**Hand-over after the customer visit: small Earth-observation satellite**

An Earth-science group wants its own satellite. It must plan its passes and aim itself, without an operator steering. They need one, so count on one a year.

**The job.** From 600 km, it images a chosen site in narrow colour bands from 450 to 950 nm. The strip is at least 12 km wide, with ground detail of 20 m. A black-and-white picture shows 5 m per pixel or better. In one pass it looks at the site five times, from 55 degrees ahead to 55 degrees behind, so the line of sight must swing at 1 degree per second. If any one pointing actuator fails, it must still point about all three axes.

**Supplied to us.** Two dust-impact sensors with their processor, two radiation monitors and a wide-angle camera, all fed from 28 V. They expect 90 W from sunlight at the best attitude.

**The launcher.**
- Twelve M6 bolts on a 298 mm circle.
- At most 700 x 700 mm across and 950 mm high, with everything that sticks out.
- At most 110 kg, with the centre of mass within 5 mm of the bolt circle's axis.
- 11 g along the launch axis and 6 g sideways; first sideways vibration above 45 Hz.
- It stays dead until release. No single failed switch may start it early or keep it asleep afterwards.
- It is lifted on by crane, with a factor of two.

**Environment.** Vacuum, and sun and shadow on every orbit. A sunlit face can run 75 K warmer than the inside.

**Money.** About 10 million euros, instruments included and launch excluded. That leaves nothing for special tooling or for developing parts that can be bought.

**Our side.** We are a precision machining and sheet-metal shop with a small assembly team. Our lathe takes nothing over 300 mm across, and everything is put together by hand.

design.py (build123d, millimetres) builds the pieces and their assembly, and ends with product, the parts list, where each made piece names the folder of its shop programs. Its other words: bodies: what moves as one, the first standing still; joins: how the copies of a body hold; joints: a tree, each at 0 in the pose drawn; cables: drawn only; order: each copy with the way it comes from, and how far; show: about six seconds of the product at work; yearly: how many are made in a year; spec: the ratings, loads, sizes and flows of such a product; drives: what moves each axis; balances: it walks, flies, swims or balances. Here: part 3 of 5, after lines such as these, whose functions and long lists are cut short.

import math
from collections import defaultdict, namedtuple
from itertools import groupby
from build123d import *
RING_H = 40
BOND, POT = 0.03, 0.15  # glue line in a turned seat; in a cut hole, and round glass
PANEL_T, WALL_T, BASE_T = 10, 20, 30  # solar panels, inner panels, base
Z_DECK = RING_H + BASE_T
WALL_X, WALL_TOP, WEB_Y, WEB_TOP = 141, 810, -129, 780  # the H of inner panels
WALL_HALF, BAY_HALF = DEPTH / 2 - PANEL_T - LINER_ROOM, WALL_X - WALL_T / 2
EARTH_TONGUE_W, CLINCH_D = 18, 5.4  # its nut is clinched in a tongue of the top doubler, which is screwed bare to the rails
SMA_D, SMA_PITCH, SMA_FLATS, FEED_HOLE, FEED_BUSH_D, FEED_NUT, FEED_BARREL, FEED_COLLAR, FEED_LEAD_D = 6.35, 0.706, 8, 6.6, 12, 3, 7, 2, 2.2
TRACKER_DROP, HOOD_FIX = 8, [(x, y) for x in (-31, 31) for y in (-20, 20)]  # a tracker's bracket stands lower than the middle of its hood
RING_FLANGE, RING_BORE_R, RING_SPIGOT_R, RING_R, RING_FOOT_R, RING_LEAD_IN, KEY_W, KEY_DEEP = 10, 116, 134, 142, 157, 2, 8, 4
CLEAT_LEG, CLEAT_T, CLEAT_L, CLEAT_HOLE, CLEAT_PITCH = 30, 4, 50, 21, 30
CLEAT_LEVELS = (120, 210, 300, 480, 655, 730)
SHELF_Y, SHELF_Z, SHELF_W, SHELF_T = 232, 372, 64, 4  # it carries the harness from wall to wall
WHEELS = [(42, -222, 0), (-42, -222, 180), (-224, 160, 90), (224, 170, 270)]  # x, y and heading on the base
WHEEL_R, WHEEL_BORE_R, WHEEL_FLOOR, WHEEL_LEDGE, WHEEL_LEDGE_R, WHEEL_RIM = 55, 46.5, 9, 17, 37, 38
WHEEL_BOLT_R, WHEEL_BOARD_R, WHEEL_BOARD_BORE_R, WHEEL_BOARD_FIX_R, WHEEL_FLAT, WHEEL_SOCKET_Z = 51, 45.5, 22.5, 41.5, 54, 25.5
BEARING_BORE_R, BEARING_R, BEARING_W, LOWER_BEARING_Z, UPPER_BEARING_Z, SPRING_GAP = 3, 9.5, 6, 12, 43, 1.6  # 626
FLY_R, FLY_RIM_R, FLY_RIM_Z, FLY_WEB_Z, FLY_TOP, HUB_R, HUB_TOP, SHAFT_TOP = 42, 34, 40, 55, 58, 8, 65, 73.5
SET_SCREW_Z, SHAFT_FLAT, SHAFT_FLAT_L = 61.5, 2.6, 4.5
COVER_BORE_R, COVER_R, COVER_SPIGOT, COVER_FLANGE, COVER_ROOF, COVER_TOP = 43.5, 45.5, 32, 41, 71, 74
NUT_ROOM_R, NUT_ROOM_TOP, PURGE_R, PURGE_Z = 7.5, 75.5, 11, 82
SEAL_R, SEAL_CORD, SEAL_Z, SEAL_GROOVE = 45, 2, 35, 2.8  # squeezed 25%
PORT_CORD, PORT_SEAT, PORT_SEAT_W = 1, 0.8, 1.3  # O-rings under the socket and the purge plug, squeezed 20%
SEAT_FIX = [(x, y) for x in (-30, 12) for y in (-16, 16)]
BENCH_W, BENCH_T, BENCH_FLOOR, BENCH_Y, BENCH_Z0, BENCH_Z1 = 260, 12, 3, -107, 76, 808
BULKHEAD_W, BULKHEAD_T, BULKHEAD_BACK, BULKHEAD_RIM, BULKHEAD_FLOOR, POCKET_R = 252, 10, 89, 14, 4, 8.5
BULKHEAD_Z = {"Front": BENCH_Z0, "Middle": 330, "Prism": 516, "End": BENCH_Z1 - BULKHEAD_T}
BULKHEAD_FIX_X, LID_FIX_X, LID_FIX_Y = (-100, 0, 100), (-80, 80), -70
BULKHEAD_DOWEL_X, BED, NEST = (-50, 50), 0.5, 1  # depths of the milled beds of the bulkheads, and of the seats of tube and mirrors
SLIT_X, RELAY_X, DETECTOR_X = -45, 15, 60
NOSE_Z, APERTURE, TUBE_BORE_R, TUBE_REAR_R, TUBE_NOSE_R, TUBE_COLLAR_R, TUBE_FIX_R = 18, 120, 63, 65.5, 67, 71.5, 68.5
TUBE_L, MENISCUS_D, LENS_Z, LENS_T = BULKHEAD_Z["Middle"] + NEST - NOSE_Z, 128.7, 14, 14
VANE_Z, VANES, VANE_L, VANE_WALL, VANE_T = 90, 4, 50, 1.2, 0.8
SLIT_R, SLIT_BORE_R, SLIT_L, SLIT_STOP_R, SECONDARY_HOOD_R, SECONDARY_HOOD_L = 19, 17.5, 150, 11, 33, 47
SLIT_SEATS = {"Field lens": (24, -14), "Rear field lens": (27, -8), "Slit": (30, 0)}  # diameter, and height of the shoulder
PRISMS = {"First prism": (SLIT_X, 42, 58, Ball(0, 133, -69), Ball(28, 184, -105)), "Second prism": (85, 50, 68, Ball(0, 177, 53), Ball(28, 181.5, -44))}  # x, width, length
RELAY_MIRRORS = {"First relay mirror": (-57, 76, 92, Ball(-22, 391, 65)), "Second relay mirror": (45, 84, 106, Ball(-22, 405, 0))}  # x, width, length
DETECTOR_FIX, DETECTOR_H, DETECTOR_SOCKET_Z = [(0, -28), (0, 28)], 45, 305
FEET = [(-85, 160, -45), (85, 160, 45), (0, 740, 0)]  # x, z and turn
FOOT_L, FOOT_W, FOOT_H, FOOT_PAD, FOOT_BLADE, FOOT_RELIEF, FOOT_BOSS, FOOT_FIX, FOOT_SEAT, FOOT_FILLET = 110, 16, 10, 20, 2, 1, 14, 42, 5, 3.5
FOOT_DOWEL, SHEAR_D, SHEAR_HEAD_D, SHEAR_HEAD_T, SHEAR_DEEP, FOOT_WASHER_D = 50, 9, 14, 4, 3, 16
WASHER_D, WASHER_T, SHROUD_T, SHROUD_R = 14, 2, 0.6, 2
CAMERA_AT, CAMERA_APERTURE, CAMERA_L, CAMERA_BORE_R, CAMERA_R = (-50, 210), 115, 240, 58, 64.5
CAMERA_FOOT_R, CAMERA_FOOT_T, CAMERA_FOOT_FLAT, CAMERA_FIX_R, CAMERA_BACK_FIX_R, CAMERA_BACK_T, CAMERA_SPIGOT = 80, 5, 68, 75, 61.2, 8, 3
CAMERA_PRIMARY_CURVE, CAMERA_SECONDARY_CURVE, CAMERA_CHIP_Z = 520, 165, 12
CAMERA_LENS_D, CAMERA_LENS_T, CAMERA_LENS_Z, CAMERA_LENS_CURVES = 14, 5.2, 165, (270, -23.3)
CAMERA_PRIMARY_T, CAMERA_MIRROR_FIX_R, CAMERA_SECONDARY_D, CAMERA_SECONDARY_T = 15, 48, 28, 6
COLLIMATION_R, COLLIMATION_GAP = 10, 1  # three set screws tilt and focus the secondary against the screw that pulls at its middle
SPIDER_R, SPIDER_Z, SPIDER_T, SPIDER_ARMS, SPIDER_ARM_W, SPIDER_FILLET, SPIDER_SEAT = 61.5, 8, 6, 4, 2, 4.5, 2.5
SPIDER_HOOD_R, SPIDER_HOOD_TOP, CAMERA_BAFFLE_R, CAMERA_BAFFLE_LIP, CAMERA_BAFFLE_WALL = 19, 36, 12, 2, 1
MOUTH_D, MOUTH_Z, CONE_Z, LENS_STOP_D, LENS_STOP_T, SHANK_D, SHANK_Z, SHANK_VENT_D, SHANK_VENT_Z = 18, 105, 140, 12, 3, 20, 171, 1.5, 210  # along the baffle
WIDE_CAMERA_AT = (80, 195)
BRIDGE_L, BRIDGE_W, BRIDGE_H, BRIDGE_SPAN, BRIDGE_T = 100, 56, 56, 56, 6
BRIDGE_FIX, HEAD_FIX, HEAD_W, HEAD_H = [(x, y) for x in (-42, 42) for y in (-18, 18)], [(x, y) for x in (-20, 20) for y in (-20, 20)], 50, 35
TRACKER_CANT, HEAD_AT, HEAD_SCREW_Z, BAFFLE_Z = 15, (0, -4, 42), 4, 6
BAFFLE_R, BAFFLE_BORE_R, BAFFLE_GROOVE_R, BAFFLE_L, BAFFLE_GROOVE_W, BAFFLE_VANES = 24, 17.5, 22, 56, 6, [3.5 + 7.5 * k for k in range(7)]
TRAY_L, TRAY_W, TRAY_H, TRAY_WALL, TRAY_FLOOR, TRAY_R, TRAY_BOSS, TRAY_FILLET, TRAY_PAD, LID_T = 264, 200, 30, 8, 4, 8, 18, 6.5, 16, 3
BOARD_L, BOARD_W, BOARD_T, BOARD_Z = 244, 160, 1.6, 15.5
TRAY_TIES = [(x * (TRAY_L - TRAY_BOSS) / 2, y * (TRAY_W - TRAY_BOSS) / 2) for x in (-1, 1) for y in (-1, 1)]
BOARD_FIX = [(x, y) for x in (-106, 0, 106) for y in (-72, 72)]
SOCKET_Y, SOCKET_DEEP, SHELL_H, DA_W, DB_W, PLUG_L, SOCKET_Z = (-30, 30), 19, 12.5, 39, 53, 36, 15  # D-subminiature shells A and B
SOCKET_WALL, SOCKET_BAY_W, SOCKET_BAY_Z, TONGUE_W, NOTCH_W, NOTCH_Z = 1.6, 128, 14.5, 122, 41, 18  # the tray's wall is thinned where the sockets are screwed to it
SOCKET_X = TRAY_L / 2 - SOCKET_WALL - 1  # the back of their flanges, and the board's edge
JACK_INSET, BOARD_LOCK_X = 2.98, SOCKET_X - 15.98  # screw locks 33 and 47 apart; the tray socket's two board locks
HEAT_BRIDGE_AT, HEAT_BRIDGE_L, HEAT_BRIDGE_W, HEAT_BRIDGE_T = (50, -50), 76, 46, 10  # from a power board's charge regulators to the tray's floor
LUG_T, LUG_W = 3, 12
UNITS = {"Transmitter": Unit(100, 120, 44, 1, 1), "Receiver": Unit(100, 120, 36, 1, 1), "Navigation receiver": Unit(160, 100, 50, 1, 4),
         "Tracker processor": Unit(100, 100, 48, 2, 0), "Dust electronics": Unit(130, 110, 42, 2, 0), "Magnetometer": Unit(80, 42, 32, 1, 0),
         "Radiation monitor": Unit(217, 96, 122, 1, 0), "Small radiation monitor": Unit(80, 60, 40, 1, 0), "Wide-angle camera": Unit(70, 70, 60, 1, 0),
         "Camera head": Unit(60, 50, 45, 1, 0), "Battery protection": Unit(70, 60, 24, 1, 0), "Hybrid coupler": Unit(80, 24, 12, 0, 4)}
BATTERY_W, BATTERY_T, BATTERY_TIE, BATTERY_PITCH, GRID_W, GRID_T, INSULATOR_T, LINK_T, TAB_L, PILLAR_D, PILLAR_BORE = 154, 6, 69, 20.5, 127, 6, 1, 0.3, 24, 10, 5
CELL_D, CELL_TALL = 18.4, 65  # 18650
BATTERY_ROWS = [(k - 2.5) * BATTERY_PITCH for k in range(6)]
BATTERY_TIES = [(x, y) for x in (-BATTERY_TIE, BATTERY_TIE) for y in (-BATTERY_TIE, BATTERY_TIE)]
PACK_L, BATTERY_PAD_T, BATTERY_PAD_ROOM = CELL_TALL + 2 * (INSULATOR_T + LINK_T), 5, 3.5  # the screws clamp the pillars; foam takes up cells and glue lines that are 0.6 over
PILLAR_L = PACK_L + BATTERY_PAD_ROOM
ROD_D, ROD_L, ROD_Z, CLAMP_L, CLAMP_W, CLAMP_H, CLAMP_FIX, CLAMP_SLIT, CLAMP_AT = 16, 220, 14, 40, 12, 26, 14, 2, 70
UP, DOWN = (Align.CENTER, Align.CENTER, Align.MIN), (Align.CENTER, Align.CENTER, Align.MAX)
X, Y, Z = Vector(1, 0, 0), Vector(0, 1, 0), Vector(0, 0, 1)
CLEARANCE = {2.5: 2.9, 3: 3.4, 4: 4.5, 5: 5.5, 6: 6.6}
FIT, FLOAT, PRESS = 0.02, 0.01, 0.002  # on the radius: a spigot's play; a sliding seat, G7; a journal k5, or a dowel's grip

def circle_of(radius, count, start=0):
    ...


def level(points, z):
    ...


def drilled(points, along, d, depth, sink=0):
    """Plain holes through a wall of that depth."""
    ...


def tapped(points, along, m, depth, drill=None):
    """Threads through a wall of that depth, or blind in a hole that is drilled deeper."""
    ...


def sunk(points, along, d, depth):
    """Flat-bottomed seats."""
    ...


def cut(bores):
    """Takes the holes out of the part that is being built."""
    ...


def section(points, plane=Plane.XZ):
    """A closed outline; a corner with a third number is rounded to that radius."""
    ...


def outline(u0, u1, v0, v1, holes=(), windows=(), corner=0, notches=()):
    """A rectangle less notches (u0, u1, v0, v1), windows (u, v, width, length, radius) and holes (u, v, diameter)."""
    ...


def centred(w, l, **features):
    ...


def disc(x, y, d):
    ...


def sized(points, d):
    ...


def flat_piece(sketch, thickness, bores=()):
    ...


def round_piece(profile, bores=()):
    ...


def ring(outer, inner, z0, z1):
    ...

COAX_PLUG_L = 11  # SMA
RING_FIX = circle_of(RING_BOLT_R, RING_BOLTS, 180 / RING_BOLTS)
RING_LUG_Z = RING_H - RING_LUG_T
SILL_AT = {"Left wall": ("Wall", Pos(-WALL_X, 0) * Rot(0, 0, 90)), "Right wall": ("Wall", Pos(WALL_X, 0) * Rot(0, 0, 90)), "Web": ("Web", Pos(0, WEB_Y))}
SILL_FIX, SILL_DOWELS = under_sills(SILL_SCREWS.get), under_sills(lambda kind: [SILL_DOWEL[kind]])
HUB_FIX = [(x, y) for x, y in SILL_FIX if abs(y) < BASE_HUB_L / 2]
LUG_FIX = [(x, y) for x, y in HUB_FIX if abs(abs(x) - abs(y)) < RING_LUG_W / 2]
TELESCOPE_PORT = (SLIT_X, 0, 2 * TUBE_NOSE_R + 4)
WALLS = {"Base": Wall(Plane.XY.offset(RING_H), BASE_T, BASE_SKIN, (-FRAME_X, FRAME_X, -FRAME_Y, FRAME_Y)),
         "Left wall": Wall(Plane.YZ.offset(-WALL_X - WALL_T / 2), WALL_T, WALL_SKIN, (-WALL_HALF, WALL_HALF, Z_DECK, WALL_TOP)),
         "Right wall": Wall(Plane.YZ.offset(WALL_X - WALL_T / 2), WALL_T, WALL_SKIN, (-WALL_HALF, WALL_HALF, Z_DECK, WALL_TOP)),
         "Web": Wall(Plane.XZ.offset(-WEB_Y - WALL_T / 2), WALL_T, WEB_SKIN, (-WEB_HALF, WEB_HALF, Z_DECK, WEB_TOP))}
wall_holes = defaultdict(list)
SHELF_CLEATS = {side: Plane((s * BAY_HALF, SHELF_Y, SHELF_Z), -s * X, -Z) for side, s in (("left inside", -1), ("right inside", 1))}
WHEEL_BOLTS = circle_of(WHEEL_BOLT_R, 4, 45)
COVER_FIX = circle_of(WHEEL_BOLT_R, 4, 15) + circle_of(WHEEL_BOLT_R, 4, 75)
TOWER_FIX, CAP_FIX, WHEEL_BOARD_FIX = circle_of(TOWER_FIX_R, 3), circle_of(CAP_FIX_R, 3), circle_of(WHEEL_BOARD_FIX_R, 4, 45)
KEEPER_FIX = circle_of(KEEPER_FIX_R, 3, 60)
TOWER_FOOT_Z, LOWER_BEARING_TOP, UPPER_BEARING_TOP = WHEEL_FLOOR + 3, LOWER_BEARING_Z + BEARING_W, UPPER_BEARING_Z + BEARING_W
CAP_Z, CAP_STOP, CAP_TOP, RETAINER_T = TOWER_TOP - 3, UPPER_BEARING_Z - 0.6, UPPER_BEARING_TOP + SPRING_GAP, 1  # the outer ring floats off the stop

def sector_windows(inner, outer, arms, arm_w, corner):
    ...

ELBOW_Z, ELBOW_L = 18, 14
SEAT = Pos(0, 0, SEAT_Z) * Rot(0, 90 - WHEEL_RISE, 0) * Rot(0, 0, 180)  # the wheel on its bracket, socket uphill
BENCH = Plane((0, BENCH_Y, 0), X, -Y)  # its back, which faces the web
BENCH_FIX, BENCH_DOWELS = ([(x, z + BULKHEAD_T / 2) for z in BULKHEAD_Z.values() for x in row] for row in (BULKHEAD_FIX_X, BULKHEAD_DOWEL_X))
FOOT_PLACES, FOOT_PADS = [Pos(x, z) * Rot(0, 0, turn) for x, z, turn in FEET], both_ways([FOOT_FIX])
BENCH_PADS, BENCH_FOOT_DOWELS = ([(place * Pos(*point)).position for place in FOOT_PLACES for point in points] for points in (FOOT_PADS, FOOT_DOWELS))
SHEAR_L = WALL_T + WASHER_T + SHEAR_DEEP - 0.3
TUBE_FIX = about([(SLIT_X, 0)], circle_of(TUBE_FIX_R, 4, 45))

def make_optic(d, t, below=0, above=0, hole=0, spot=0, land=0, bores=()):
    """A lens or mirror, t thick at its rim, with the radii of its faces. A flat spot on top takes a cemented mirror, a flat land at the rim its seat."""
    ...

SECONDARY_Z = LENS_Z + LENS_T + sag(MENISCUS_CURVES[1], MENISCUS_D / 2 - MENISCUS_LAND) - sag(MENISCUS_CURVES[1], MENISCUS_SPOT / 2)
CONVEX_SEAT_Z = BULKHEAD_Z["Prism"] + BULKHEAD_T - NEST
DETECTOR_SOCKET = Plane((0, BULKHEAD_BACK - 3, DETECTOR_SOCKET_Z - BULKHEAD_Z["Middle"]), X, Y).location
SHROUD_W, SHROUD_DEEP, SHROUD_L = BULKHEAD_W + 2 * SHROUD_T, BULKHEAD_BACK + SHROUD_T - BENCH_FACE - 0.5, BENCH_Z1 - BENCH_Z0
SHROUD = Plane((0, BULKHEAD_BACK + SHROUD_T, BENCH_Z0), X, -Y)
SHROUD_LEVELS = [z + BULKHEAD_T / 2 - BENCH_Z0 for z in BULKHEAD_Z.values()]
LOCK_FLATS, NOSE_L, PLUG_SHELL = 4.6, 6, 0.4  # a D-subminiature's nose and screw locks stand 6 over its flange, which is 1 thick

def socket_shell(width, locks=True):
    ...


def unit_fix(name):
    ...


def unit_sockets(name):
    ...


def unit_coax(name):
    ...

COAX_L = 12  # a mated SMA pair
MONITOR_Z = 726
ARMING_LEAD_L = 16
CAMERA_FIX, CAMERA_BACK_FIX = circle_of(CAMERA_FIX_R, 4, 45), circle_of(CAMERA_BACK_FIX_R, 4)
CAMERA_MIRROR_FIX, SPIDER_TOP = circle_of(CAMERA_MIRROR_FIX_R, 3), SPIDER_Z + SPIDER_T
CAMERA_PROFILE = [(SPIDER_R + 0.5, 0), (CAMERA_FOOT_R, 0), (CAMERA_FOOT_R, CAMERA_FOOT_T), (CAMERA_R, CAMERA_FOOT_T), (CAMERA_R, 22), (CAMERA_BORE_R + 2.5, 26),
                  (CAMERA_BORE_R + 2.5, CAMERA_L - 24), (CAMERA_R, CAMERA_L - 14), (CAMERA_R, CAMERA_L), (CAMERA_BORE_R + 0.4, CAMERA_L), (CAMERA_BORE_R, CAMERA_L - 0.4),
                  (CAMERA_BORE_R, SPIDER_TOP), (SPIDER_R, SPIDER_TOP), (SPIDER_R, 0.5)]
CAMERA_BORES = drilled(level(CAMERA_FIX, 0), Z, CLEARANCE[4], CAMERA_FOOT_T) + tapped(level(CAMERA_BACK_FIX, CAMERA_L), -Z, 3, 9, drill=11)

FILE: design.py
BAFFLE_SEAT_R, BAFFLE_LIP_R, BAFFLE_LIP_Z = CAMERA_BAFFLE_R + FLOAT, CAMERA_BAFFLE_R + CAMERA_BAFFLE_LIP, CAMERA_BACK_T - CAMERA_BAFFLE_LIP
CAMERA_BACK_PROFILE = [(BAFFLE_SEAT_R, -CAMERA_SPIGOT), (CAMERA_BORE_R - FIT - 0.4, -CAMERA_SPIGOT), (CAMERA_BORE_R - FIT, 0.4 - CAMERA_SPIGOT), (CAMERA_BORE_R - FIT, 0),
                       (CAMERA_R, 0), (CAMERA_R, CAMERA_BACK_T - 0.5), (CAMERA_R - 0.5, CAMERA_BACK_T),
                       (BAFFLE_LIP_R + POT, CAMERA_BACK_T), (BAFFLE_LIP_R + POT, BAFFLE_LIP_Z), (BAFFLE_SEAT_R, BAFFLE_LIP_Z)]
CAMERA_BACK_BORES = (drilled(level(CAMERA_BACK_FIX, CAMERA_BACK_T), -Z, CLEARANCE[3], CAMERA_BACK_T)
                     + drilled(level(CAMERA_MIRROR_FIX, CAMERA_BACK_T), -Z, CLEARANCE[3], CAMERA_BACK_T + CAMERA_SPIGOT)
                     + tapped(level(unit_fix("Camera head"), CAMERA_BACK_T), -Z, 4, 6.5, drill=8.5))
CAMERA_MIRROR_THREAD, CAMERA_SECONDARY_THREAD = 7, 5


def camera_flat():
    """What is milled off the foot, where it comes near the back panel."""
    return outline(-CAMERA_FOOT_R, CAMERA_FOOT_R, CAMERA_FOOT_FLAT, CAMERA_FOOT_R + 10)


def make_camera_tube():
    with BuildPart() as tube:
        revolve(section(CAMERA_PROFILE), Axis.Z)
        extrude(camera_flat(), amount=CAMERA_FOOT_T, dir=Z, mode=Mode.SUBTRACT)
        cut(CAMERA_BORES)
    return tube.part


def make_camera_back():
    return round_piece(CAMERA_BACK_PROFILE, CAMERA_BACK_BORES)


LENS_SEAT_D, LENS_STOP_Z = CAMERA_LENS_D + 2 * POT, CAMERA_LENS_Z - LENS_STOP_T
CAMERA_BAFFLE_PROFILE = [(MOUTH_D / 2, MOUTH_Z), (MOUTH_D / 2 + CAMERA_BAFFLE_WALL, MOUTH_Z), (CAMERA_BAFFLE_R, CONE_Z), (CAMERA_BAFFLE_R, CAMERA_L + BAFFLE_LIP_Z),
                         (BAFFLE_LIP_R, CAMERA_L + BAFFLE_LIP_Z), (BAFFLE_LIP_R, CAMERA_L + CAMERA_BACK_T), (SHANK_D / 2, CAMERA_L + CAMERA_BACK_T), (SHANK_D / 2, SHANK_Z),
                         (LENS_SEAT_D / 2, SHANK_Z), (LENS_SEAT_D / 2, CAMERA_LENS_Z), (LENS_STOP_D / 2, CAMERA_LENS_Z), (LENS_STOP_D / 2, LENS_STOP_Z), (MOUTH_D / 2, LENS_STOP_Z)]
SHANK_VENT = drilled([(CAMERA_BAFFLE_R, 0, SHANK_VENT_Z)], -X, SHANK_VENT_D, CAMERA_BAFFLE_R - SHANK_D / 2 + 0.5)


def make_camera_baffle():
    """It carries the lens, and its shank centres the primary mirror on the camera's back. A cross hole vents the room behind the lens."""
    return round_piece(CAMERA_BAFFLE_PROFILE, SHANK_VENT)


COLLIMATION_SCREWS = circle_of(COLLIMATION_R, 3)
SPIDER_BORES = tapped(level(COLLIMATION_SCREWS, SPIDER_Z), Z, 3, SPIDER_T)
SPIDER_SEAT_R, SPIDER_RIM_R = CAMERA_SECONDARY_D / 2 + FIT, SPIDER_R - FIT
SPIDER_PROFILE = [(CLEARANCE[3] / 2, SPIDER_Z), (SPIDER_RIM_R, SPIDER_Z), (SPIDER_RIM_R, SPIDER_TOP), (SPIDER_HOOD_R, SPIDER_TOP), (SPIDER_HOOD_R, SPIDER_HOOD_TOP),
                  (SPIDER_HOOD_R - 1, SPIDER_HOOD_TOP), (SPIDER_HOOD_R - 1, SPIDER_TOP + SPIDER_SEAT), (SPIDER_SEAT_R, SPIDER_TOP + SPIDER_SEAT),
                  (SPIDER_SEAT_R, SPIDER_TOP), (CLEARANCE[3] / 2, SPIDER_TOP)]


def spider_windows():
    return sector_windows(SPIDER_HOOD_R + 0.5, CAMERA_BORE_R, SPIDER_ARMS, SPIDER_ARM_W, SPIDER_FILLET)


def make_camera_spider():
    """A rim, four arms and a hub with the secondary's seat and hood, all in one."""
    windows = Pos(0, 0, SPIDER_Z) * spider_windows()
    with BuildPart() as spider:
        revolve(section(SPIDER_PROFILE), Axis.Z)
        extrude(windows, amount=SPIDER_T, dir=Z, mode=Mode.SUBTRACT)
        cut(SPIDER_BORES)
    return spider.part


def make_camera_primary():
    return make_optic(CAMERA_APERTURE, CAMERA_PRIMARY_T, above=-CAMERA_PRIMARY_CURVE, hole=2 * BAFFLE_SEAT_R, bores=sunk(level(CAMERA_MIRROR_FIX, 0), Z, 3, CAMERA_MIRROR_THREAD))


def make_camera_secondary():
    return make_optic(CAMERA_SECONDARY_D, CAMERA_SECONDARY_T, above=CAMERA_SECONDARY_CURVE, bores=sunk([(0, 0, 0)], Z, 3, CAMERA_SECONDARY_THREAD))


HEAD = Pos(HEAD_AT) * Rot(-TRACKER_CANT, 0, 0)  # the face of the head on its bracket, whose y is up
BRIDGE_PORT, BRIDGE_SEAT_D, BRIDGE_ROOF = 27, 2 * (BAFFLE_R + BOND), 24
BRIDGE_BORES = drilled(level(BRIDGE_FIX, BRIDGE_T), -Z, CLEARANCE[5], BRIDGE_T) + tapped(level(HOOD_FIX, BRIDGE_H), -Z, 3, 7, drill=9)
HEAD_BORES = drilled([(HEAD * Pos(x, y, HEAD_SCREW_Z)).position for x, y in HEAD_FIX], -Plane(HEAD).z_dir, CLEARANCE[3], HEAD_SCREW_Z)


def head_room():
    return HEAD * centred(BRIDGE_SPAN, 2 * BRIDGE_W)


def bridge_seats():
    """Square to the head: the port for its lens, the baffle's seat and the seats of its screws, each with the height of its floor."""
    return [([disc(0, 0, BRIDGE_PORT)], 0), ([disc(0, 0, BRIDGE_SEAT_D)], BAFFLE_Z), ([disc(x, y, 6) for x, y in HEAD_FIX], HEAD_SCREW_Z)]


def make_tracker_bracket():
    room, seats = head_room(), [HEAD * Pos(0, 0, floor) * shape for shapes, floor in bridge_seats() for shape in shapes]
    with BuildPart() as bracket:
        Box(BRIDGE_L, BRIDGE_W, BRIDGE_T, align=UP)
        Box(BRIDGE_SPAN + 2 * BRIDGE_T, BRIDGE_W, BRIDGE_H, align=UP)
        extrude(room, amount=-BRIDGE_H, mode=Mode.SUBTRACT)
        for shape in seats:
            extrude(shape, amount=BRIDGE_ROOF, mode=Mode.SUBTRACT)
        cut(BRIDGE_BORES + HEAD_BORES)
    return bracket.part


HEAD_SOCKET = Plane((0, -HEAD_W / 2, -20), X, -Y).location


def make_tracker_head():
    with BuildPart() as head:
        extrude(centred(HEAD_W, HEAD_W, corner=3), amount=-HEAD_H)
        revolve(section([(0, 0), (13, 0), (13, 18), (11, 18), (11, 15), (0, 16)]), Axis.Z)
        cut(drilled(level(HEAD_FIX, 0), -Z, 3, 8))
        add(HEAD_SOCKET * socket_shell(DA_W))
    return head.part


BAFFLE_PROFILE = ([(BAFFLE_BORE_R, 0), (BAFFLE_R - 0.4, 0), (BAFFLE_R, 0.4), (BAFFLE_R, BAFFLE_L), (BAFFLE_BORE_R, BAFFLE_L)]
                  + [p for z in BAFFLE_VANES[::-1] for p in ((BAFFLE_BORE_R, z + BAFFLE_GROOVE_W), (BAFFLE_GROOVE_R, z + BAFFLE_GROOVE_W), (BAFFLE_GROOVE_R, z), (BAFFLE_BORE_R, z))])


def make_tracker_baffle():
    return round_piece(BAFFLE_PROFILE)


# ================================================================ Stacks, battery and rods
TRAY_BORES = drilled(level(TRAY_TIES, TRAY_H), -Z, CLEARANCE[5], TRAY_H) + tapped(level(BOARD_FIX, BOARD_Z), -Z, 3, 7.5, drill=9.5)
SOCKET_AXIS_Z, LOCK_OFFSETS = BOARD_Z + BOARD_T + SHELL_H / 2, (JACK_INSET - DB_W / 2, DB_W / 2 - JACK_INSET)
TRAY_LOCK_BORES = drilled([(TRAY_L / 2, y + dy, SOCKET_AXIS_Z) for y in SOCKET_Y for dy in LOCK_OFFSETS], -X, 3.2, SOCKET_WALL)


def socket_bay():
    return outline(TRAY_L / 2 - TRAY_WALL - 2 * TRAY_FILLET, TRAY_L / 2 - SOCKET_WALL, -SOCKET_BAY_W / 2, SOCKET_BAY_W / 2, corner=TRAY_FILLET)

def tray_room(pads):
    """The room above the board, or with its pads the room below."""
    x, y, boss_x, boss_y, r = TRAY_L / 2 - TRAY_WALL, TRAY_W / 2 - TRAY_WALL, TRAY_L / 2 - TRAY_BOSS, TRAY_W / 2 - TRAY_BOSS, TRAY_FILLET
    pad_x, pad_y, half = BOARD_FIX[-1][0] - TRAY_PAD / 2, BOARD_FIX[-1][1] - TRAY_PAD / 2, TRAY_PAD / 2
    quarter = [(x, pad_y, r), (pad_x, pad_y, r), (pad_x, y, r), (half, y, r), (half, pad_y, r)] if pads else [(x, boss_y, r), (boss_x, boss_y, 3), (boss_x, y, r)]
    upper = quarter + [(-u, v, k) for u, v, k in quarter[::-1]]
    return section(upper + [(u, -v, k) for u, v, k in upper[::-1]], Plane.XY)


def make_tray():
    rooms = [Pos(0, 0, BOARD_Z) * tray_room(False), Pos(0, 0, TRAY_FLOOR) * tray_room(True), Pos(0, 0, SOCKET_BAY_Z) * socket_bay()]
    with BuildPart() as tray:
        extrude(centred(TRAY_L, TRAY_W, corner=TRAY_R), amount=TRAY_H)
        for room in rooms:
            extrude(room, amount=TRAY_H, dir=Z, mode=Mode.SUBTRACT)
        with Locations([(TRAY_L / 2, y, NOTCH_Z) for y in SOCKET_Y]):
            Box(3 * TRAY_WALL, NOTCH_W, TRAY_H, align=UP, mode=Mode.SUBTRACT)
        cut(TRAY_BORES + TRAY_LOCK_BORES)
    return tray.part


def make_stack_lid():
    return flat_piece(centred(TRAY_L, TRAY_W, corner=TRAY_R, holes=sized(TRAY_TIES, CLEARANCE[5])), LID_T)


BOARD_LOCKS = [(BOARD_LOCK_X, y + dy) for y in SOCKET_Y for dy in LOCK_OFFSETS]


def make_tray_board():
    """A tongue carries the sockets out to the tray's wall."""
    with BuildPart() as board:
        extrude(centred(BOARD_L, BOARD_W, corner=4), amount=BOARD_T)
        extrude(outline(0, SOCKET_X, -TONGUE_W / 2, TONGUE_W / 2), amount=BOARD_T)
        cut(drilled(level(BOARD_FIX + BOARD_LOCKS, 0), Z, 3.2, BOARD_T))
    return board.part


TRAY_SOCKET, LOCK_STUD = Plane((0, 0, SHELL_H / 2), Y, X).location, 6
TRAY_SOCKET_THREADS = [((1, dy, SHELL_H / 2), (1 - LOCK_STUD, dy, SHELL_H / 2)) for dy in LOCK_OFFSETS]


def make_tray_socket():
    with BuildPart() as socket:
        Box(SOCKET_DEEP, DB_W, SHELL_H, align=(Align.MAX, Align.CENTER, Align.MIN))
        add(TRAY_SOCKET * socket_shell(DB_W, locks=False))
        cut(sunk([mouth for mouth, _ in TRAY_SOCKET_THREADS], -X, 3, LOCK_STUD))
    return socket.part


def make_screw_lock():
    """Its stud goes through the tray's wall into the socket's flange; the plug's jack screw goes into its head, which is short by the wall's thickness."""
    with BuildPart() as lock:
        with BuildSketch():
            RegularPolygon(LOCK_FLATS / 2, 6, major_radius=False, rotation=30)
        extrude(amount=NOSE_L - SOCKET_WALL)
        Cylinder(1.5, LOCK_STUD, align=DOWN)
    return lock.part


def make_heat_bridge(thickness=HEAT_BRIDGE_T):
    return flat_piece(centred(HEAT_BRIDGE_L, HEAT_BRIDGE_W, corner=3), thickness)


GAP_PAD_T = BOARD_Z - TRAY_FLOOR - HEAT_BRIDGE_T


BATTERY_BORES = tapped(level(unit_fix("Battery protection"), BATTERY_T), -Z, 4, BATTERY_T)
GRID_HOLES = [(x, y, CELL_D + 2 * POT) for x in BATTERY_ROWS for y in BATTERY_ROWS]
LINK_L = 6 * BATTERY_PITCH - 4
TAB_X, TAB_W = -LINK_L / 2 - TAB_L, BATTERY_PITCH - 4
PILLAR_PROFILE = ring(PILLAR_D, PILLAR_BORE, 0, PILLAR_L)


def battery_blank():
    return centred(BATTERY_W, BATTERY_W, corner=8, holes=sized(BATTERY_TIES, CLEARANCE[4]))


def make_battery_plate():
    return flat_piece(battery_blank(), BATTERY_T, BATTERY_BORES)


def make_insulator():
    """It covers the whole plate, and reaches past it to the tips of the terminal strips, which are bonded to it."""
    return flat_piece(outline(TAB_X, BATTERY_W / 2, -BATTERY_W / 2, BATTERY_W / 2, corner=5, holes=sized(BATTERY_TIES, PILLAR_D + 2 * POT)), INSULATOR_T)


def make_battery_pad():
    """As thick as it is when free."""
    return flat_piece(centred(GRID_W, GRID_W, corner=5), BATTERY_PAD_T)


def make_terminal_cover():
    """It closes the other face of a strip's tab."""
    return flat_piece(outline(TAB_X, -GRID_W / 2, -TAB_W / 2 - 2, TAB_W / 2 + 2, corner=2), INSULATOR_T)


def make_cell_grid():
    return flat_piece(centred(GRID_W, GRID_W, corner=5, holes=GRID_HOLES), GRID_T)


def make_cell_link():
    return flat_piece(centred(LINK_L, 2 * BATTERY_PITCH - 4, corner=3), LINK_T)


def make_terminal_strip():
    return flat_piece(outline(TAB_X, LINK_L / 2, -TAB_W / 2, TAB_W / 2, corner=3), LINK_T)


def make_pillar():
    return round_piece(PILLAR_PROFILE)


def make_battery_cell():
    r = CELL_D / 2
    return round_piece([(0, 0), (r - 0.4, 0), (r, 0.5), (r, 63.3), (r - 0.4, 63.8), (3.3, 63.8), (3.3, CELL_TALL), (0, CELL_TALL)])


ROD_LEAD = 14


def make_magnetic_rod():
    with BuildPart() as rod:
        Cylinder(ROD_D / 2, ROD_L, rotation=(90, 0, 0))
        chamfer(rod.edges().filter_by(GeomType.CIRCLE), 1)
        Box(12, 18, ROD_LEAD, align=UP)
    return rod.part


CLAMP_BORES = drilled([(x, 0, CLAMP_H) for x in (-CLAMP_FIX, CLAMP_FIX)], -Z, CLEARANCE[4], CLAMP_H)
CLAMP_BORE_D = ROD_D + 0.04


def make_rod_clamp():
    """The screw on the slit side draws it shut."""
    with BuildPart() as clamp:
        with BuildSketch(Plane.XZ):
            with Locations((0, CLAMP_H / 2)):
                RectangleRounded(CLAMP_L, CLAMP_H, 2)
            with Locations((0, ROD_Z)):
                Circle(CLAMP_BORE_D / 2, mode=Mode.SUBTRACT)
                Rectangle(CLAMP_L, CLAMP_SLIT, align=(Align.MIN, Align.CENTER), mode=Mode.SUBTRACT)
        extrude(amount=CLAMP_W / 2, both=True)
        cut(CLAMP_BORES)
    return clamp.part


# ================================================================ Fasteners
CAP_HEADS = {2.5: (4.5, 2), 3: (5.5, 2.5), 4: (7, 3), 5: (8.5, 4), 6: (10, 5)}  # head and key, ISO 4762
BUTTON_HEADS = {3: (5.7, 1.65, 2), 4: (7.6, 2.2, 2.5), 5: (9.5, 2.75, 3), 6: (10.5, 3.3, 4)}  # head, height and key, ISO 7380


def screw_with(head, m, length, key, top, deep):
    tip = 0.12 * m
    with BuildPart() as screw:
        revolve(section([(0, -length), (m / 2 - tip, -length), (m / 2, tip - length), *head, (0, top)]), Axis.Z)
        with BuildSketch(Plane.XY.offset(top)):
            RegularPolygon(key / 2, 6, major_radius=False)
        extrude(amount=-deep, mode=Mode.SUBTRACT)
    return screw.part


def make_cap_screw(m, length):
    d, key = CAP_HEADS[m]
    return screw_with([(m / 2, 0), (d / 2, 0), (d / 2, 0.9 * m), (d / 2 - 0.1 * m, m)], m, length, key, m, 0.55 * m)


def make_button_screw(m, length):
    d, height, key = BUTTON_HEADS[m]
    return screw_with([(m / 2, 0), (d / 2, 0), (d / 2, 0.15 * height), (0.4 * d, 0.75 * height, 0.6 * m), (0.2 * d, height)], m, length, key, height, 0.6 * height)


def make_sunk_screw():
    return screw_with([(1.5, -1.86), (3.36, 0)], 3, 10, 2, 0, 1.3)


def make_set_screw():
    return screw_with([(1.5, 0)], 3, 5, 1.5, 0, 1.9)


def make_nut(m, flats, height, collar=0):
    with BuildPart() as nut:
        with BuildSketch():
            RegularPolygon(flats / 2, 6, major_radius=False)
        extrude(amount=height)
        Cylinder(flats / 2 - 0.25, height + collar, align=UP)
        cut(drilled([(0, 0, 0)], Z, m, height + collar))
    return nut.part


def make_clinch_nut():
    return round_piece([(2, -0.9), (CLINCH_D / 2, -0.9), (CLINCH_D / 2, 0), (3.95, 0), (3.95, 2), (2, 2)])


EARTH_LUG_T, EARTH_LUG_L, EARTH_BARREL_D = 0.8, 18, 4.5


def make_earth_lug():
    with BuildPart() as lug:
        with BuildSketch():
            Circle(4.75)
            Rectangle(EARTH_LUG_L - 5, EARTH_BARREL_D - 1, align=(Align.MIN, Align.CENTER))
            Circle(2.65, mode=Mode.SUBTRACT)
        extrude(amount=EARTH_LUG_T)
        with Locations(Plane((EARTH_LUG_L, 0, EARTH_BARREL_D / 2), z_dir=X)):
            Cylinder(EARTH_BARREL_D / 2, 7, align=DOWN)
    return lug.part


def make_dowel(d, length):
    return round_piece([(0, 0), (0.4 * d, 0), (d / 2, 0.1 * d), (d / 2, length - 0.1 * d), (0.4 * d, length), (0, length)])


TIE_L, TIE_DEEP = 150, 15


def make_threaded_rod(length):
    return round_piece([(0, 0), (2.5, 0), (2.5, 0.6 - length), (1.9, -length), (0, -length)])


# ================================================================ Where each copy stands, and the order of assembly
places, joins, order, ports = defaultdict(list), [], [], {}
ORIGIN = Location()


def way_of(place):
    return Plane(place).z_dir


def numbers(vector):
    return [round(v, 4) + 0 for v in vector]


def put(piece, place):
    places[piece].append(place)
    return f"{piece}-{len(places[piece])}"


def step(steps, names, way, travel):
    steps.append({"put": names, "from": numbers(way), "travel": travel} if steps else {"put": names})
    return names


def fit(steps, piece, spots, way, travel=60, to=None, by="glue"):
    """Puts copies in from one side, and joins them to what they are bonded to."""
    names = step(steps, [put(piece, spot) for spot in spots], way, travel)
    joins.extend([name, to, by] for name in names if to)
    return names


def fit_one(steps, piece, spot, way, travel=60, to=None, by="glue"):
    return fit(steps, piece, [spot], way, travel, to, by)[0]


def fit_group(steps, name, inner, way, travel):
    steps.append({"group": name, "steps": inner})
    steps.append({"put": ["@" + name], "from": numbers(way), "travel": travel} if any("put" in s for s in steps) else {"put": ["@" + name]})


def lift_in(name, inner, way, travel):
    """Carries a group in from the side, and sets it down on the base."""
    order.extend([{"group": name, "steps": inner}, {"put": ["@" + name], "path": [[0, 0, 12], numbers(way * travel)]}])


def screw_in(steps, piece, frame, points, z, from_below=False, travel=0):
    spots = [frame * Pos(x, y, z) * Rot(180 * from_below, 0, 0) for x, y in points]
    return fit(steps, piece, spots, way_of(spots[0]), travel or int(piece.rpartition("x")[2]) + 3)


OUTLETS = {"Small plug": [(x, 0, PLUG_L) for x in (-5, 5)], "Large plug": [(8 * k, 0, PLUG_L) for k in range(-2, 3)],
           "Coax plug": [(0, 0, FEED_NUT + 2 + COAX_PLUG_L)], "Arming lead plug": [(x, 0, ARMING_LEAD_L) for x in (-5, 5)]}


def plug_in(steps, port, socket, socket_copy, piece="Small plug", reach=()):
    """Mates a plug, and notes where its leads leave it."""
    plug = fit_one(steps, piece, socket, way_of(socket), 8, socket_copy, "press")
    if reach:
        steps[-1] = {"put": [plug], "path": [numbers(way_of(socket) * 8), *map(numbers, reach)]}
    ports.setdefault(port, []).extend(socket * Pos(*outlet) for outlet in OUTLETS[piece])


SIDES = {"deck": ("Base", 1), "nadir": ("Base", 0), "left outside": ("Left wall", 0), "left inside": ("Left wall", 1),
         "right inside": ("Right wall", 0), "right outside": ("Right wall", 1), "web front": ("Web", 1), "web back": ("Web", 0)}
potted = defaultdict(lambda: defaultdict(list))


def seat(side, u, v, ahead):
    """A frame on one side of an inner panel: z away from it, x ahead."""
    name, upper = SIDES[side]
    plane = WALLS[name].plane
    return Plane(plane.from_local_coords((u, v, WALLS[name].t * upper)), ahead, plane.z_dir * (1 if upper else -1)).location


def anchor(side, frame, points, insert):
    """Pots an insert under each of those points."""
    name = SIDES[side][0]
    for x, y in points:
        u, v, _ = WALLS[name].plane.to_local_coords((frame * Pos(x, y)).position)
        potted[name][insert].append((round(u, 3), round(v, 3)))


def fit_earth_lug(port, frame, travel):
    fit_one(order, "Earth lug", frame, way_of(frame), travel)
    ports[port] = [frame * Plane((EARTH_LUG_L, 0, EARTH_BARREL_D / 2), z_dir=X).location]


def mount_unit(piece, kind, side, u, v, ahead, port=None, reach=()):
    frame = seat(side, u, v, ahead)
    copy = fit_one(order, piece, frame, way_of(frame), 40)
    anchor(side, frame, unit_fix(kind), "Base insert M4" if side == "deck" else "Wall insert M4")
    screw_in(order, "Cap screw M4x12", frame, unit_fix(kind), LUG_T, travel=60)
    for socket in unit_sockets(kind):
        plug_in(order, port or piece, frame * socket, copy, reach=reach)
    ports[(port or piece) + " coax"] = [frame * Pos(x, y, UNITS[kind].h + COAX_L) for x, y in unit_coax(kind)]


# ---- Base, ring and the H
wall_steps = {name: [] for name in WALLS}
fit_group(order, "Base", wall_steps["Base"], Z, 60)
fit(order, "Dowel 6x20", [Pos(x, y, Z_DECK - 10) for x, y in SILL_DOWELS], Z, 20, "Base hub-1", "press")
for wall_name in SILL_AT:
    fit_group(order, wall_name, wall_steps[wall_name], Z, 760)
anchor("nadir", ORIGIN, [p for p in SILL_FIX if p not in HUB_FIX], "Base bush M6")
wall_holes["Base"] += sized(RING_FIX + HUB_FIX + SILL_DOWELS, CLEARANCE[6])
screw_in(order, "Cap screw M6x45", ORIGIN, [p for p in SILL_FIX if p not in LUG_FIX], RING_H, from_below=True)
fit_one(order, "Launch ring", ORIGIN, -Z)
screw_in(order, "Cap screw M6x25", ORIGIN, RING_FIX, RING_H - RING_FLANGE, from_below=True)
screw_in(order, "Cap screw M6x70", ORIGIN, LUG_FIX, RING_LUG_Z, from_below=True)
CLEAT_FIX = [(CLEAT_HOLE, y) for y in (-CLEAT_PITCH / 2, CLEAT_PITCH / 2)]


def fit_cleat(plane, wall_side):
    """Screws a cleat's upright leg to a wall."""
    fit_one(order, "Cleat", plane.location, (plane.x_dir + plane.z_dir).normalized(), 40)
    screw_leg(Plane(plane.origin, plane.z_dir, plane.x_dir), wall_side)


def screw_leg(leg, side):
    anchor(side, leg.location, CLEAT_FIX, "Wall insert M4")
    screw_in(order, "Cap screw M4x12", leg.location, CLEAT_FIX, CLEAT_T)


for cleat_side, s in (("left inside", -1), ("right inside", 1)):
    for cleat_plane in (Plane((s * BAY_HALF, WEB_Y - WALL_T / 2, z), -s * X, -Y) for z in CLEAT_LEVELS):
        fit_cleat(cleat_plane, cleat_side)
        screw_leg(cleat_plane, "web front")
    fit_cleat(SHELF_CLEATS[cleat_side], cleat_side)
holder_steps_at = len(order)


# ---- Spectrometer
def build_spectrometer():
    steps, bench, z = [], BENCH.location, BULKHEAD_Z
    plate = fit_one(steps, "Optical bench", bench, Y)
    fit(steps, "Dowel 4x16", [bench * Pos(x, v, -BENCH_T - 7) for x, v in BENCH_DOWELS], Y, 16, plate, "press")
    fit(steps, "Dowel 4x16", [bench * Pos(point) * Pos(0, 0, -9) for point in BENCH_FOOT_DOWELS], -Y, 16, plate, "press")
    feet = fit(steps, "Flexure foot", [bench * place for place in FOOT_PLACES], -Y)
    for place in FOOT_PLACES:
        screw_in(steps, "Cap screw M4x12", bench * place, FOOT_PADS, FOOT_SEAT)
    scope, nose, middle = [], Pos(SLIT_X, 0, NOSE_Z), Pos(0, 0, z["Middle"])
    bulkhead = fit_one(scope, "Middle bulkhead", middle, Z)
    slit, barrel_at = [], Pos(SLIT_X, 0, z["Middle"] + BULKHEAD_FLOOR)
    barrel = fit_one(slit, "Slit barrel", barrel_at, Z)
    for piece, (_, height) in SLIT_SEATS.items():
        fit_one(slit, piece, barrel_at * Pos(0, 0, height), Z, 40, barrel)
    fit_group(scope, "Slit", slit, Z, SLIT_L + 10)
    joins.append([barrel, bulkhead, "glue"])
    fit_one(scope, "Primary mirror", Pos(SLIT_X, 0, z["Middle"] + NEST) * Rot(180, 0, 0), -Z, SLIT_L + 10, bulkhead)
    barrel_steps, lens_steps, hood_steps = [], [], []
    tube = fit_one(barrel_steps, "Telescope tube", nose, Z)
    for height in (VANE_Z + k * VANE_L for k in range(VANES)):
        fit_one(barrel_steps, "Vane", nose * Pos(0, 0, height), Z, TUBE_L - height + 5, tube)
    lens = fit_one(lens_steps, "Meniscus lens", nose * Pos(0, 0, LENS_Z), Z)
    hood = fit_one(hood_steps, "Secondary hood", nose * Pos(0, 0, SECONDARY_Z), Z)
    secondary = fit_one(hood_steps, "Secondary mirror", nose * Pos(0, 0, SECONDARY_Z), Z, SECONDARY_HOOD_L, hood)
    fit_group(lens_steps, "Secondary", hood_steps, Z, 20)
    fit_group(barrel_steps, "Meniscus", lens_steps, -Z, 100)
    joins.extend([[secondary, lens, "glue"], [lens, tube, "glue"]])
    fit_one(barrel_steps, "Lens ring", nose, -Z, 20, tube)
    fit_group(scope, "Telescope", barrel_steps, -Z, SLIT_L + 10)
    screw_in(scope, "Cap screw M3x10", middle, TUBE_FIX, BULKHEAD_FLOOR)
    detector = fit_one(scope, "Detector", middle * Pos(DETECTOR_X, 0), -Z)
    screw_in(scope, "Cap screw M4x12", middle * Pos(DETECTOR_X, 0), DETECTOR_FIX, BULKHEAD_FLOOR)
    fit_one(scope, "Front bulkhead", Pos(0, 0, z["Front"]), -Z, 80)
    fit_group(steps, "Fore-optics", scope, Y, 60)
    relay, end = [], []
    bulkhead = fit_one(relay, "Prism bulkhead", Pos(0, 0, z["Prism"]), Z)
    for piece, (x, *_) in PRISMS.items():
        fit_one(relay, piece, Pos(x, 0, z["Prism"]), Z, 45, bulkhead)
    fit_one(relay, "Convex mirror", Pos(RELAY_X, 0, CONVEX_SEAT_Z), Z, 20, bulkhead)
    fit_group(steps, "Prisms", relay, Y, 60)
    bulkhead = fit_one(end, "End bulkhead", Pos(0, 0, z["End"]), Z)
    for piece, (x, *_) in RELAY_MIRRORS.items():
        fit_one(end, piece, Pos(x, 0, z["End"] + NEST), -Z, 30, bulkhead)
    fit_group(steps, "Relay mirrors", end, Y, 60)
    screw_in(steps, "Cap screw M4x20", bench, BENCH_FIX, 0)
    fit_one(steps, "Shroud", SHROUD.location, Y, 200)
    screw_in(steps, "Button screw M3x6", SHROUD.location, [(x, v) for x in LID_FIX_X for v in SHROUD_LEVELS], 0, from_below=True)
    for side in (-1, 1):
        fit(steps, "Button screw M3x6", [Plane((side * SHROUD_W / 2, LID_FIX_Y, BENCH_Z0 + v), z_dir=side * X).location for v in SHROUD_LEVELS], side * X, 10)
    for place, foot in zip(FOOT_PLACES, feet):
        fit_one(steps, "Foot washer", bench * place * Pos(0, 0, FOOT_H), -Y, 10, foot)
    fit_group(order, "Spectrometer", steps, Z, 800)
    web, bosses = seat("web front", 0, 0, X), [foot[:2] for foot in FEET]
    anchor("web front", web, bosses, "Wall bush M6")
    fit(order, "Shear pin", [web * Pos(*boss) for boss in bosses], -Y, SHEAR_L + 3)
    screw_in(order, "Cap screw M6x35", web, bosses, SHEAR_HEAD_T)
    plug_in(order, "Spectrometer", middle * Pos(DETECTOR_X, 0) * DETECTOR_SOCKET, detector)
    wall_holes["Base"].append(TELESCOPE_PORT)


build_spectrometer()

# ---- Reaction wheels
def build_wheel(number, x, y, heading):
    foot = Pos(x, y, Z_DECK) * Rot(0, 0, heading)
    at, steps, motor, shaft_steps, lid, module = foot * SEAT, [], [], [], [], []
    axis = way_of(at)

    def bearing(into, z, travel):
        return step(into, [put(piece, at * Pos(0, 0, z)) for piece in ("Bearing inner ring", "Bearing outer ring")], axis, travel)

    tower = fit_one(motor, "Motor tower", at, axis)
    lower = bearing(motor, LOWER_BEARING_Z, 40)
    fit_one(motor, "Bearing keeper", at * Pos(0, 0, LOWER_BEARING_TOP), axis, 30)
    screw_in(motor, "Cap screw M2.5x6", at, KEEPER_FIX, LOWER_BEARING_TOP + RETAINER_T, travel=35)
    fit_one(motor, "Stator", at, axis, 30, tower)
    shaft = fit_one(shaft_steps, "Wheel shaft", at, axis)
    rotor = fit_one(shaft_steps, "Rotor", at, axis, 50, shaft)
    fit_group(motor, f"Shaft {number}", shaft_steps, axis, 40)
    fit_one(motor, "Bearing cap", at, axis, 35)
    upper = bearing(motor, UPPER_BEARING_Z, 30)
    joins.extend([[lower[0], shaft, "press"], [upper[0], shaft, "press"]])
    fit_one(motor, "Preload spring", at * Pos(0, 0, UPPER_BEARING_TOP - 0.1), axis, 25)
    fit_one(motor, "Spring retainer", at * Pos(0, 0, CAP_TOP), axis, 25)
    screw_in(motor, "Cap screw M2.5x12", at, CAP_FIX, CAP_TOP + RETAINER_T)
    base = fit_one(steps, "Wheel base", at, axis)
    socket_at = at * Plane((WHEEL_FLAT, 0, WHEEL_SOCKET_Z), z_dir=X, x_dir=Z).location
    fit_one(steps, "Socket seal", socket_at * Pos(0, 0, -PORT_SEAT / 2), way_of(socket_at), 5)
    socket = fit_one(steps, "Wheel socket", socket_at, way_of(socket_at), 12)
    fit_group(steps, f"Motor {number}", motor, axis, 40)
    screw_in(steps, "Cap screw M3x8", at, TOWER_FIX, TOWER_FOOT_Z, travel=70)
    fit_one(steps, "Wheel board", at * Pos(0, 0, WHEEL_LEDGE), axis, 60)
    screw_in(steps, "Cap screw M3x6", at, WHEEL_BOARD_FIX, WHEEL_LEDGE + BOARD_T)
    turning = [shaft, rotor, lower[0], upper[0], fit_one(steps, "Hub spacer", at, axis, 25), fit_one(steps, "Flywheel", at, axis, 35),
               fit_one(steps, "Hub nut", at * Pos(0, 0, HUB_TOP), axis, 12),
               fit_one(steps, "Set screw M3x5", at * Plane((SHAFT_FLAT + 5, 0, SET_SCREW_Z), z_dir=X).location, Plane(at).x_dir, 8)]
    fit_one(lid, "Wheel cover", at, axis)
    fit_one(lid, "O-ring", at * Pos(0, 0, SEAL_Z), -axis, 10)
    fit_group(steps, f"Cover {number}", lid, axis, 50)
    screw_in(steps, "Cap screw M3x8", at, COVER_FIX, COVER_FLANGE)
    fit_one(steps, "Purge seal", at * Pos(0, 0, PURGE_Z - PORT_SEAT / 2), axis, 5)
    fit_one(steps, "Purge plug", at * Pos(0, 0, PURGE_Z), axis, 8)
    fit_one(module, "Wheel bracket", foot, Z)
    fit_group(module, f"Wheel {number}", steps, axis, 30)
    screw_in(module, "Cap screw M4x50", at, WHEEL_BOLTS, COVER_FLANGE)
    plug_at = socket_at * Rot(0, 0, 180 * (number == 2))
    fit_one(module, "Wheel plug", plug_at, way_of(plug_at), 10, socket, "press")
    lift_in(f"Wheel on its bracket {number}", module, -Y if abs(x) < WALL_X else math.copysign(1, x) * X, 150)
    anchor("deck", foot, SEAT_FIX, "Base bush M4")
    screw_in(order, "Cap screw M4x40", foot, SEAT_FIX, -BASE_T, from_below=True)
    ports[f"Wheel {number}"] = [plug_at * Plane((0, ELBOW_L, ELBOW_Z), z_dir=Y).location]
    return at, turning, base


WHEEL_UNITS = [build_wheel(number, *wheel) for number, wheel in enumerate(WHEELS, 1)]


# ---- Cameras
def build_camera():
    steps, front, back, at = [], [], [], seat("deck", *CAMERA_AT, X)
    tube = fit_one(steps, "Camera tube", at, Z)
    spider = fit_one(front, "Camera spider", at, Z)
    fit_one(front, "Camera secondary", at * Pos(0, 0, SPIDER_TOP + COLLIMATION_GAP), Z, 40)
    screw_in(front, "Set screw M3x5", at, COLLIMATION_SCREWS, SPIDER_TOP + COLLIMATION_GAP - 5, from_below=True)
    screw_in(front, "Cap screw M3x10", at, [(0, 0)], SPIDER_Z, from_below=True)
    fit_group(steps, "Spider", front, -Z, 55)
    joins.append([spider, tube, "glue"])
    rear = at * Pos(0, 0, CAMERA_L)
    plate = fit_one(back, "Camera back", rear, Z)
    baffle = fit_one(back, "Camera baffle", at, Z, 150, plate)
    fit_one(back, "Camera lens", at * Pos(0, 0, CAMERA_LENS_Z), Z, 90, baffle)
    fit_one(back, "Camera primary", rear * Pos(0, 0, -CAMERA_SPIGOT) * Rot(180, 0, 0), -Z, 140)
    screw_in(back, "Cap screw M3x16", rear, CAMERA_MIRROR_FIX, CAMERA_BACK_T)
    fit_group(steps, "Camera back", back, Z, 140)
    screw_in(steps, "Cap screw M3x16", rear, CAMERA_BACK_FIX, CAMERA_BACK_T)
    head_at = rear * Pos(0, 0, CAMERA_BACK_T)
    head = fit_one(steps, "Camera head", head_at, Z, 20)
    screw_in(steps, "Cap screw M4x8", head_at, unit_fix("Camera head"), LUG_T)
    lift_in("Camera", steps, Y, 170)
    anchor("deck", at, CAMERA_FIX, "Base insert M4")
    screw_in(order, "Cap screw M4x14", at, CAMERA_FIX, CAMERA_FOOT_T)
    plug_in(order, "Camera", head_at * unit_sockets("Camera head")[0], head)
    wall_holes["Base"] += [(*CAMERA_AT, CAMERA_APERTURE + 1), (*WIDE_CAMERA_AT, 38)]


build_camera()
mount_unit("Wide-angle camera", "Wide-angle camera", "deck", *WIDE_CAMERA_AT, -Y, reach=[Z * 70, Y * 190])


# ---- Power unit, computer and payload processor: stacks of like trays
def build_stack(port, boards, side, z):
    at, sockets = seat(side, 0, z, Y), []
    anchor(side, at, TRAY_TIES, "Wall insert M5")
    fit(order, "Tie rod", [at * Pos(x, y, TIE_L - TIE_DEEP) for x, y in TRAY_TIES], way_of(at), TIE_DEEP + 3)
    for k, piece in enumerate(boards):
        floor, tray, card = at * Pos(0, 0, k * TRAY_H), [], []
        shell = fit_one(tray, "Tray", floor, way_of(at))
        if piece == "Power board":
            bridge = fit_one(tray, "Heat bridge", floor * Pos(*HEAT_BRIDGE_AT, TRAY_FLOOR), way_of(at), 30, shell)
            fit_one(tray, "Gap pad", floor * Pos(*HEAT_BRIDGE_AT, TRAY_FLOOR + HEAT_BRIDGE_T), way_of(at), 20, bridge)
        board = fit_one(card, piece, floor * Pos(0, 0, BOARD_Z), way_of(at))
        spots = [floor * Pos(SOCKET_X, y, BOARD_Z + BOARD_T) for y in SOCKET_Y]
        sockets += zip(spots, fit(card, "Tray socket", spots, way_of(at), 20, board, "solder"))
        fit_group(tray, f"{port} board {k + 1}", card, way_of(at), 20)
        fit(tray, "Screw lock", [floor * Plane(bore.at, Y, X).location for bore in TRAY_LOCK_BORES], Plane(at).x_dir, 10)
        screw_in(tray, "Cap screw M3x8", floor, BOARD_FIX, BOARD_Z + BOARD_T)
        fit_group(order, f"{port} tray {k + 1}", tray, way_of(at), TIE_L)
    height = len(boards) * TRAY_H
    fit_one(order, "Stack lid", at * Pos(0, 0, height), way_of(at), 40)
    earthed = TRAY_TIES[1] if port == "Power" else None
    if earthed:
        fit_earth_lug("Power earth", at * Pos(*earthed, height + LID_T) * Rot(0, 0, 90), 15)
    fit(order, "Tie nut", [at * Pos(*tie, height + LID_T + EARTH_LUG_T * (tie == earthed)) for tie in TRAY_TIES], way_of(at), 15)
    for k, (spot, socket) in enumerate(sockets):
        plug_in(order, f"{port} {k // 2 + 1}", spot * TRAY_SOCKET, socket, "Large plug")


UPPER_STACK_Z, LOWER_STACK_Z = 540, 330
build_stack("Computer", ["Processor board", "Interface board", "Interface board", "Processor board"], "left outside", UPPER_STACK_Z)
build_stack("Payload", ["Memory board"] * 3 + ["Processor board"], "left outside", LOWER_STACK_Z)
build_stack("Power", ["Power board"] * 4, "right outside", UPPER_STACK_Z)


# ---- Battery: six rows in series, each of six cells in parallel
BATTERY = seat("right outside", 55, LOWER_STACK_Z, Y)
CELLS_Z = WASHER_T + BATTERY_T + INSULATOR_T + LINK_T
BATTERY_LID_Z, TERMINAL_ROWS, TERMINAL_TIE_X = WASHER_T + BATTERY_T + PILLAR_L, BATTERY_ROWS[::5], -50


def build_battery():
    at, steps, pack = BATTERY, [], []
    out = way_of(at)
    grids = [fit_one(pack, "Cell grid", at * Pos(0, 0, CELLS_Z + 2), out)]
    rows, links = [], []
    for k, y in enumerate(BATTERY_ROWS):
        upright = Pos(0, 0, CELLS_Z) if k % 2 else Pos(0, 0, CELLS_Z + CELL_TALL) * Rot(180, 0, 0)
        rows.append(fit(pack, "Battery cell", [at * Pos(x, y) * upright for x in BATTERY_ROWS], out, 20, grids[0]))
    grids.append(fit_one(pack, "Cell grid", at * Pos(0, 0, CELLS_Z + CELL_TALL - 2 - GRID_T), out, 20))
    joins.extend([cell, grids[1], "glue"] for row in rows for cell in row)
    for k in range(5):
        z = CELLS_Z + CELL_TALL if k % 2 else CELLS_Z - LINK_T
        link = fit_one(pack, "Cell link", at * Pos(0, BATTERY_ROWS[k] + BATTERY_PITCH / 2, z), out if k % 2 else -out, 10)
        links.append(link)
        joins.extend([link, cell, "weld"] for cell in rows[k] + rows[k + 1])
    strips = fit(pack, "Terminal strip", [at * Pos(0, y, CELLS_Z + CELL_TALL) for y in TERMINAL_ROWS], out, 10)
    for strip, row, y in zip(strips, rows[::5], TERMINAL_ROWS):
        joins.extend([strip, cell, "weld"] for cell in row)
        fit_one(pack, "Terminal cover", at * Pos(0, y, CELLS_Z + CELL_TALL - INSULATOR_T), -out, 10, strip)
    plate = fit_one(steps, "Battery plate", at * Pos(0, 0, WASHER_T), out)
    fit(steps, "Thermal washer", [at * Pos(x, y) for x, y in BATTERY_TIES], -out, 10, plate)
    under = fit_one(steps, "Insulator", at * Pos(0, 0, WASHER_T + BATTERY_T), out, 10, plate)
    fit_group(steps, "Cell pack", pack, out, 20)
    fit(steps, "Pillar", [at * Pos(x, y, WASHER_T + BATTERY_T) for x, y in BATTERY_TIES], out, 80)
    sheet = fit_one(steps, "Insulator", at * Pos(0, 0, BATTERY_LID_Z - BATTERY_PAD_ROOM - INSULATOR_T), out, 10)
    pad = fit_one(steps, "Battery pad", at * Pos(0, 0, BATTERY_LID_Z - BATTERY_PAD_ROOM), out, 10, sheet)
    lid = fit_one(steps, "Battery plate", at * Pos(0, 0, BATTERY_LID_Z), out, 10, pad)
    joins.extend([strip, sheet, "glue"] for strip in strips)
    joins.extend([link, sheet if k % 2 else under, "glue"] for k, link in enumerate(links))
    top = at * Pos(0, 0, BATTERY_LID_Z + BATTERY_T)
    fit(steps, "Cable holder", [top * Pos(TERMINAL_TIE_X, y) for y in TERMINAL_ROWS], out, 10, lid)
    guard = fit_one(steps, "Battery protection", top, out, 10)
    screw_in(steps, "Cap screw M4x8", top, unit_fix("Battery protection"), LUG_T)
    fit_group(order, "Battery", steps, out, 150)
    anchor("right outside", at, BATTERY_TIES, "Wall insert M4")
    screw_in(order, "Cap screw M4x100", top, BATTERY_TIES, 0)
    plug_in(order, "Battery", top * unit_sockets("Battery protection")[0], guard)


build_battery()

# ---- Radios, sensors and their electronics
for radio, (y, z, ahead) in enumerate(((180, 562, -Z), (150, 718, Y)), 1):
    mount_unit("Receiver", "Receiver", "left inside", y, z, ahead, f"Receiver {radio}", reach=[X * 50, Y * 130])
    mount_unit("Transmitter", "Transmitter", "right inside", y, z, ahead, f"Transmitter {radio}", reach=[-X * 50, Y * 130])
mount_unit("Navigation receiver", "Navigation receiver", "right outside", 142, 718, Y)
mount_unit("Small radiation monitor", "Small radiation monitor", "left outside", 120, 730, Y)
mount_unit("Radiation monitor", "Radiation monitor", "right outside", -144.5, MONITOR_Z, Y)
mount_unit("Tracker processor", "Tracker processor", "web front", -30, 520, X)
mount_unit("Dust electronics", "Dust electronics", "right inside", 195, 270, -Z, reach=[-X * 40, Y * 130])
mount_unit("Magnetometer", "Magnetometer", "left outside", -60, 750, -Z, "Magnetometer 1")
mount_unit("Magnetometer", "Magnetometer", "right inside", -205, MONITOR_Z, -Z, "Magnetometer 2")
mount_unit("Hybrid coupler", "Hybrid coupler", "left outside", -200, LOWER_STACK_Z, Z, "Receive coupler")
mount_unit("Hybrid coupler", "Hybrid coupler", "right outside", -90, LOWER_STACK_Z, Z, "Transmit coupler")

shelf_steps = []
SHELF = fit_one(shelf_steps, "Harness shelf", Pos(0, SHELF_Y, SHELF_Z), Z)
fit_group(order, "Shelf", shelf_steps, Y, 90)
for cleat_plane in SHELF_CLEATS.values():
    screw_in(order, "Cap screw M4x8", cleat_plane.location, CLEAT_FIX, CLEAT_T)

for number, (rod_side, u, v, across) in enumerate((("web front", 0, 255, Z), ("left outside", -70, 150, Z), ("right outside", -200, 270, Y), ("right outside", -70, 150, Z)), 1):
    rod_at, rod_steps = seat(rod_side, u, v, across), []
    rod = fit_one(rod_steps, "Magnetic rod", rod_at * Pos(0, 0, ROD_Z), Z)
    for end in (-1, 1):
        fit_one(rod_steps, "Rod clamp", rod_at * Pos(0, end * CLAMP_AT), end * Plane(rod_at).y_dir, 55, rod, "clamp")
    fit_group(order, f"Rod {number}", rod_steps, way_of(rod_at), 40)
    clamp_fix = [(x, y) for x in (-CLAMP_FIX, CLAMP_FIX) for y in (-CLAMP_AT, CLAMP_AT)]
    anchor(rod_side, rod_at, clamp_fix, "Wall insert M4")
    screw_in(order, "Cap screw M4x35", rod_at, clamp_fix, CLAMP_H)
    ports[f"Rod {number}"] = [rod_at * Pos(0, 0, ROD_Z + ROD_LEAD)]
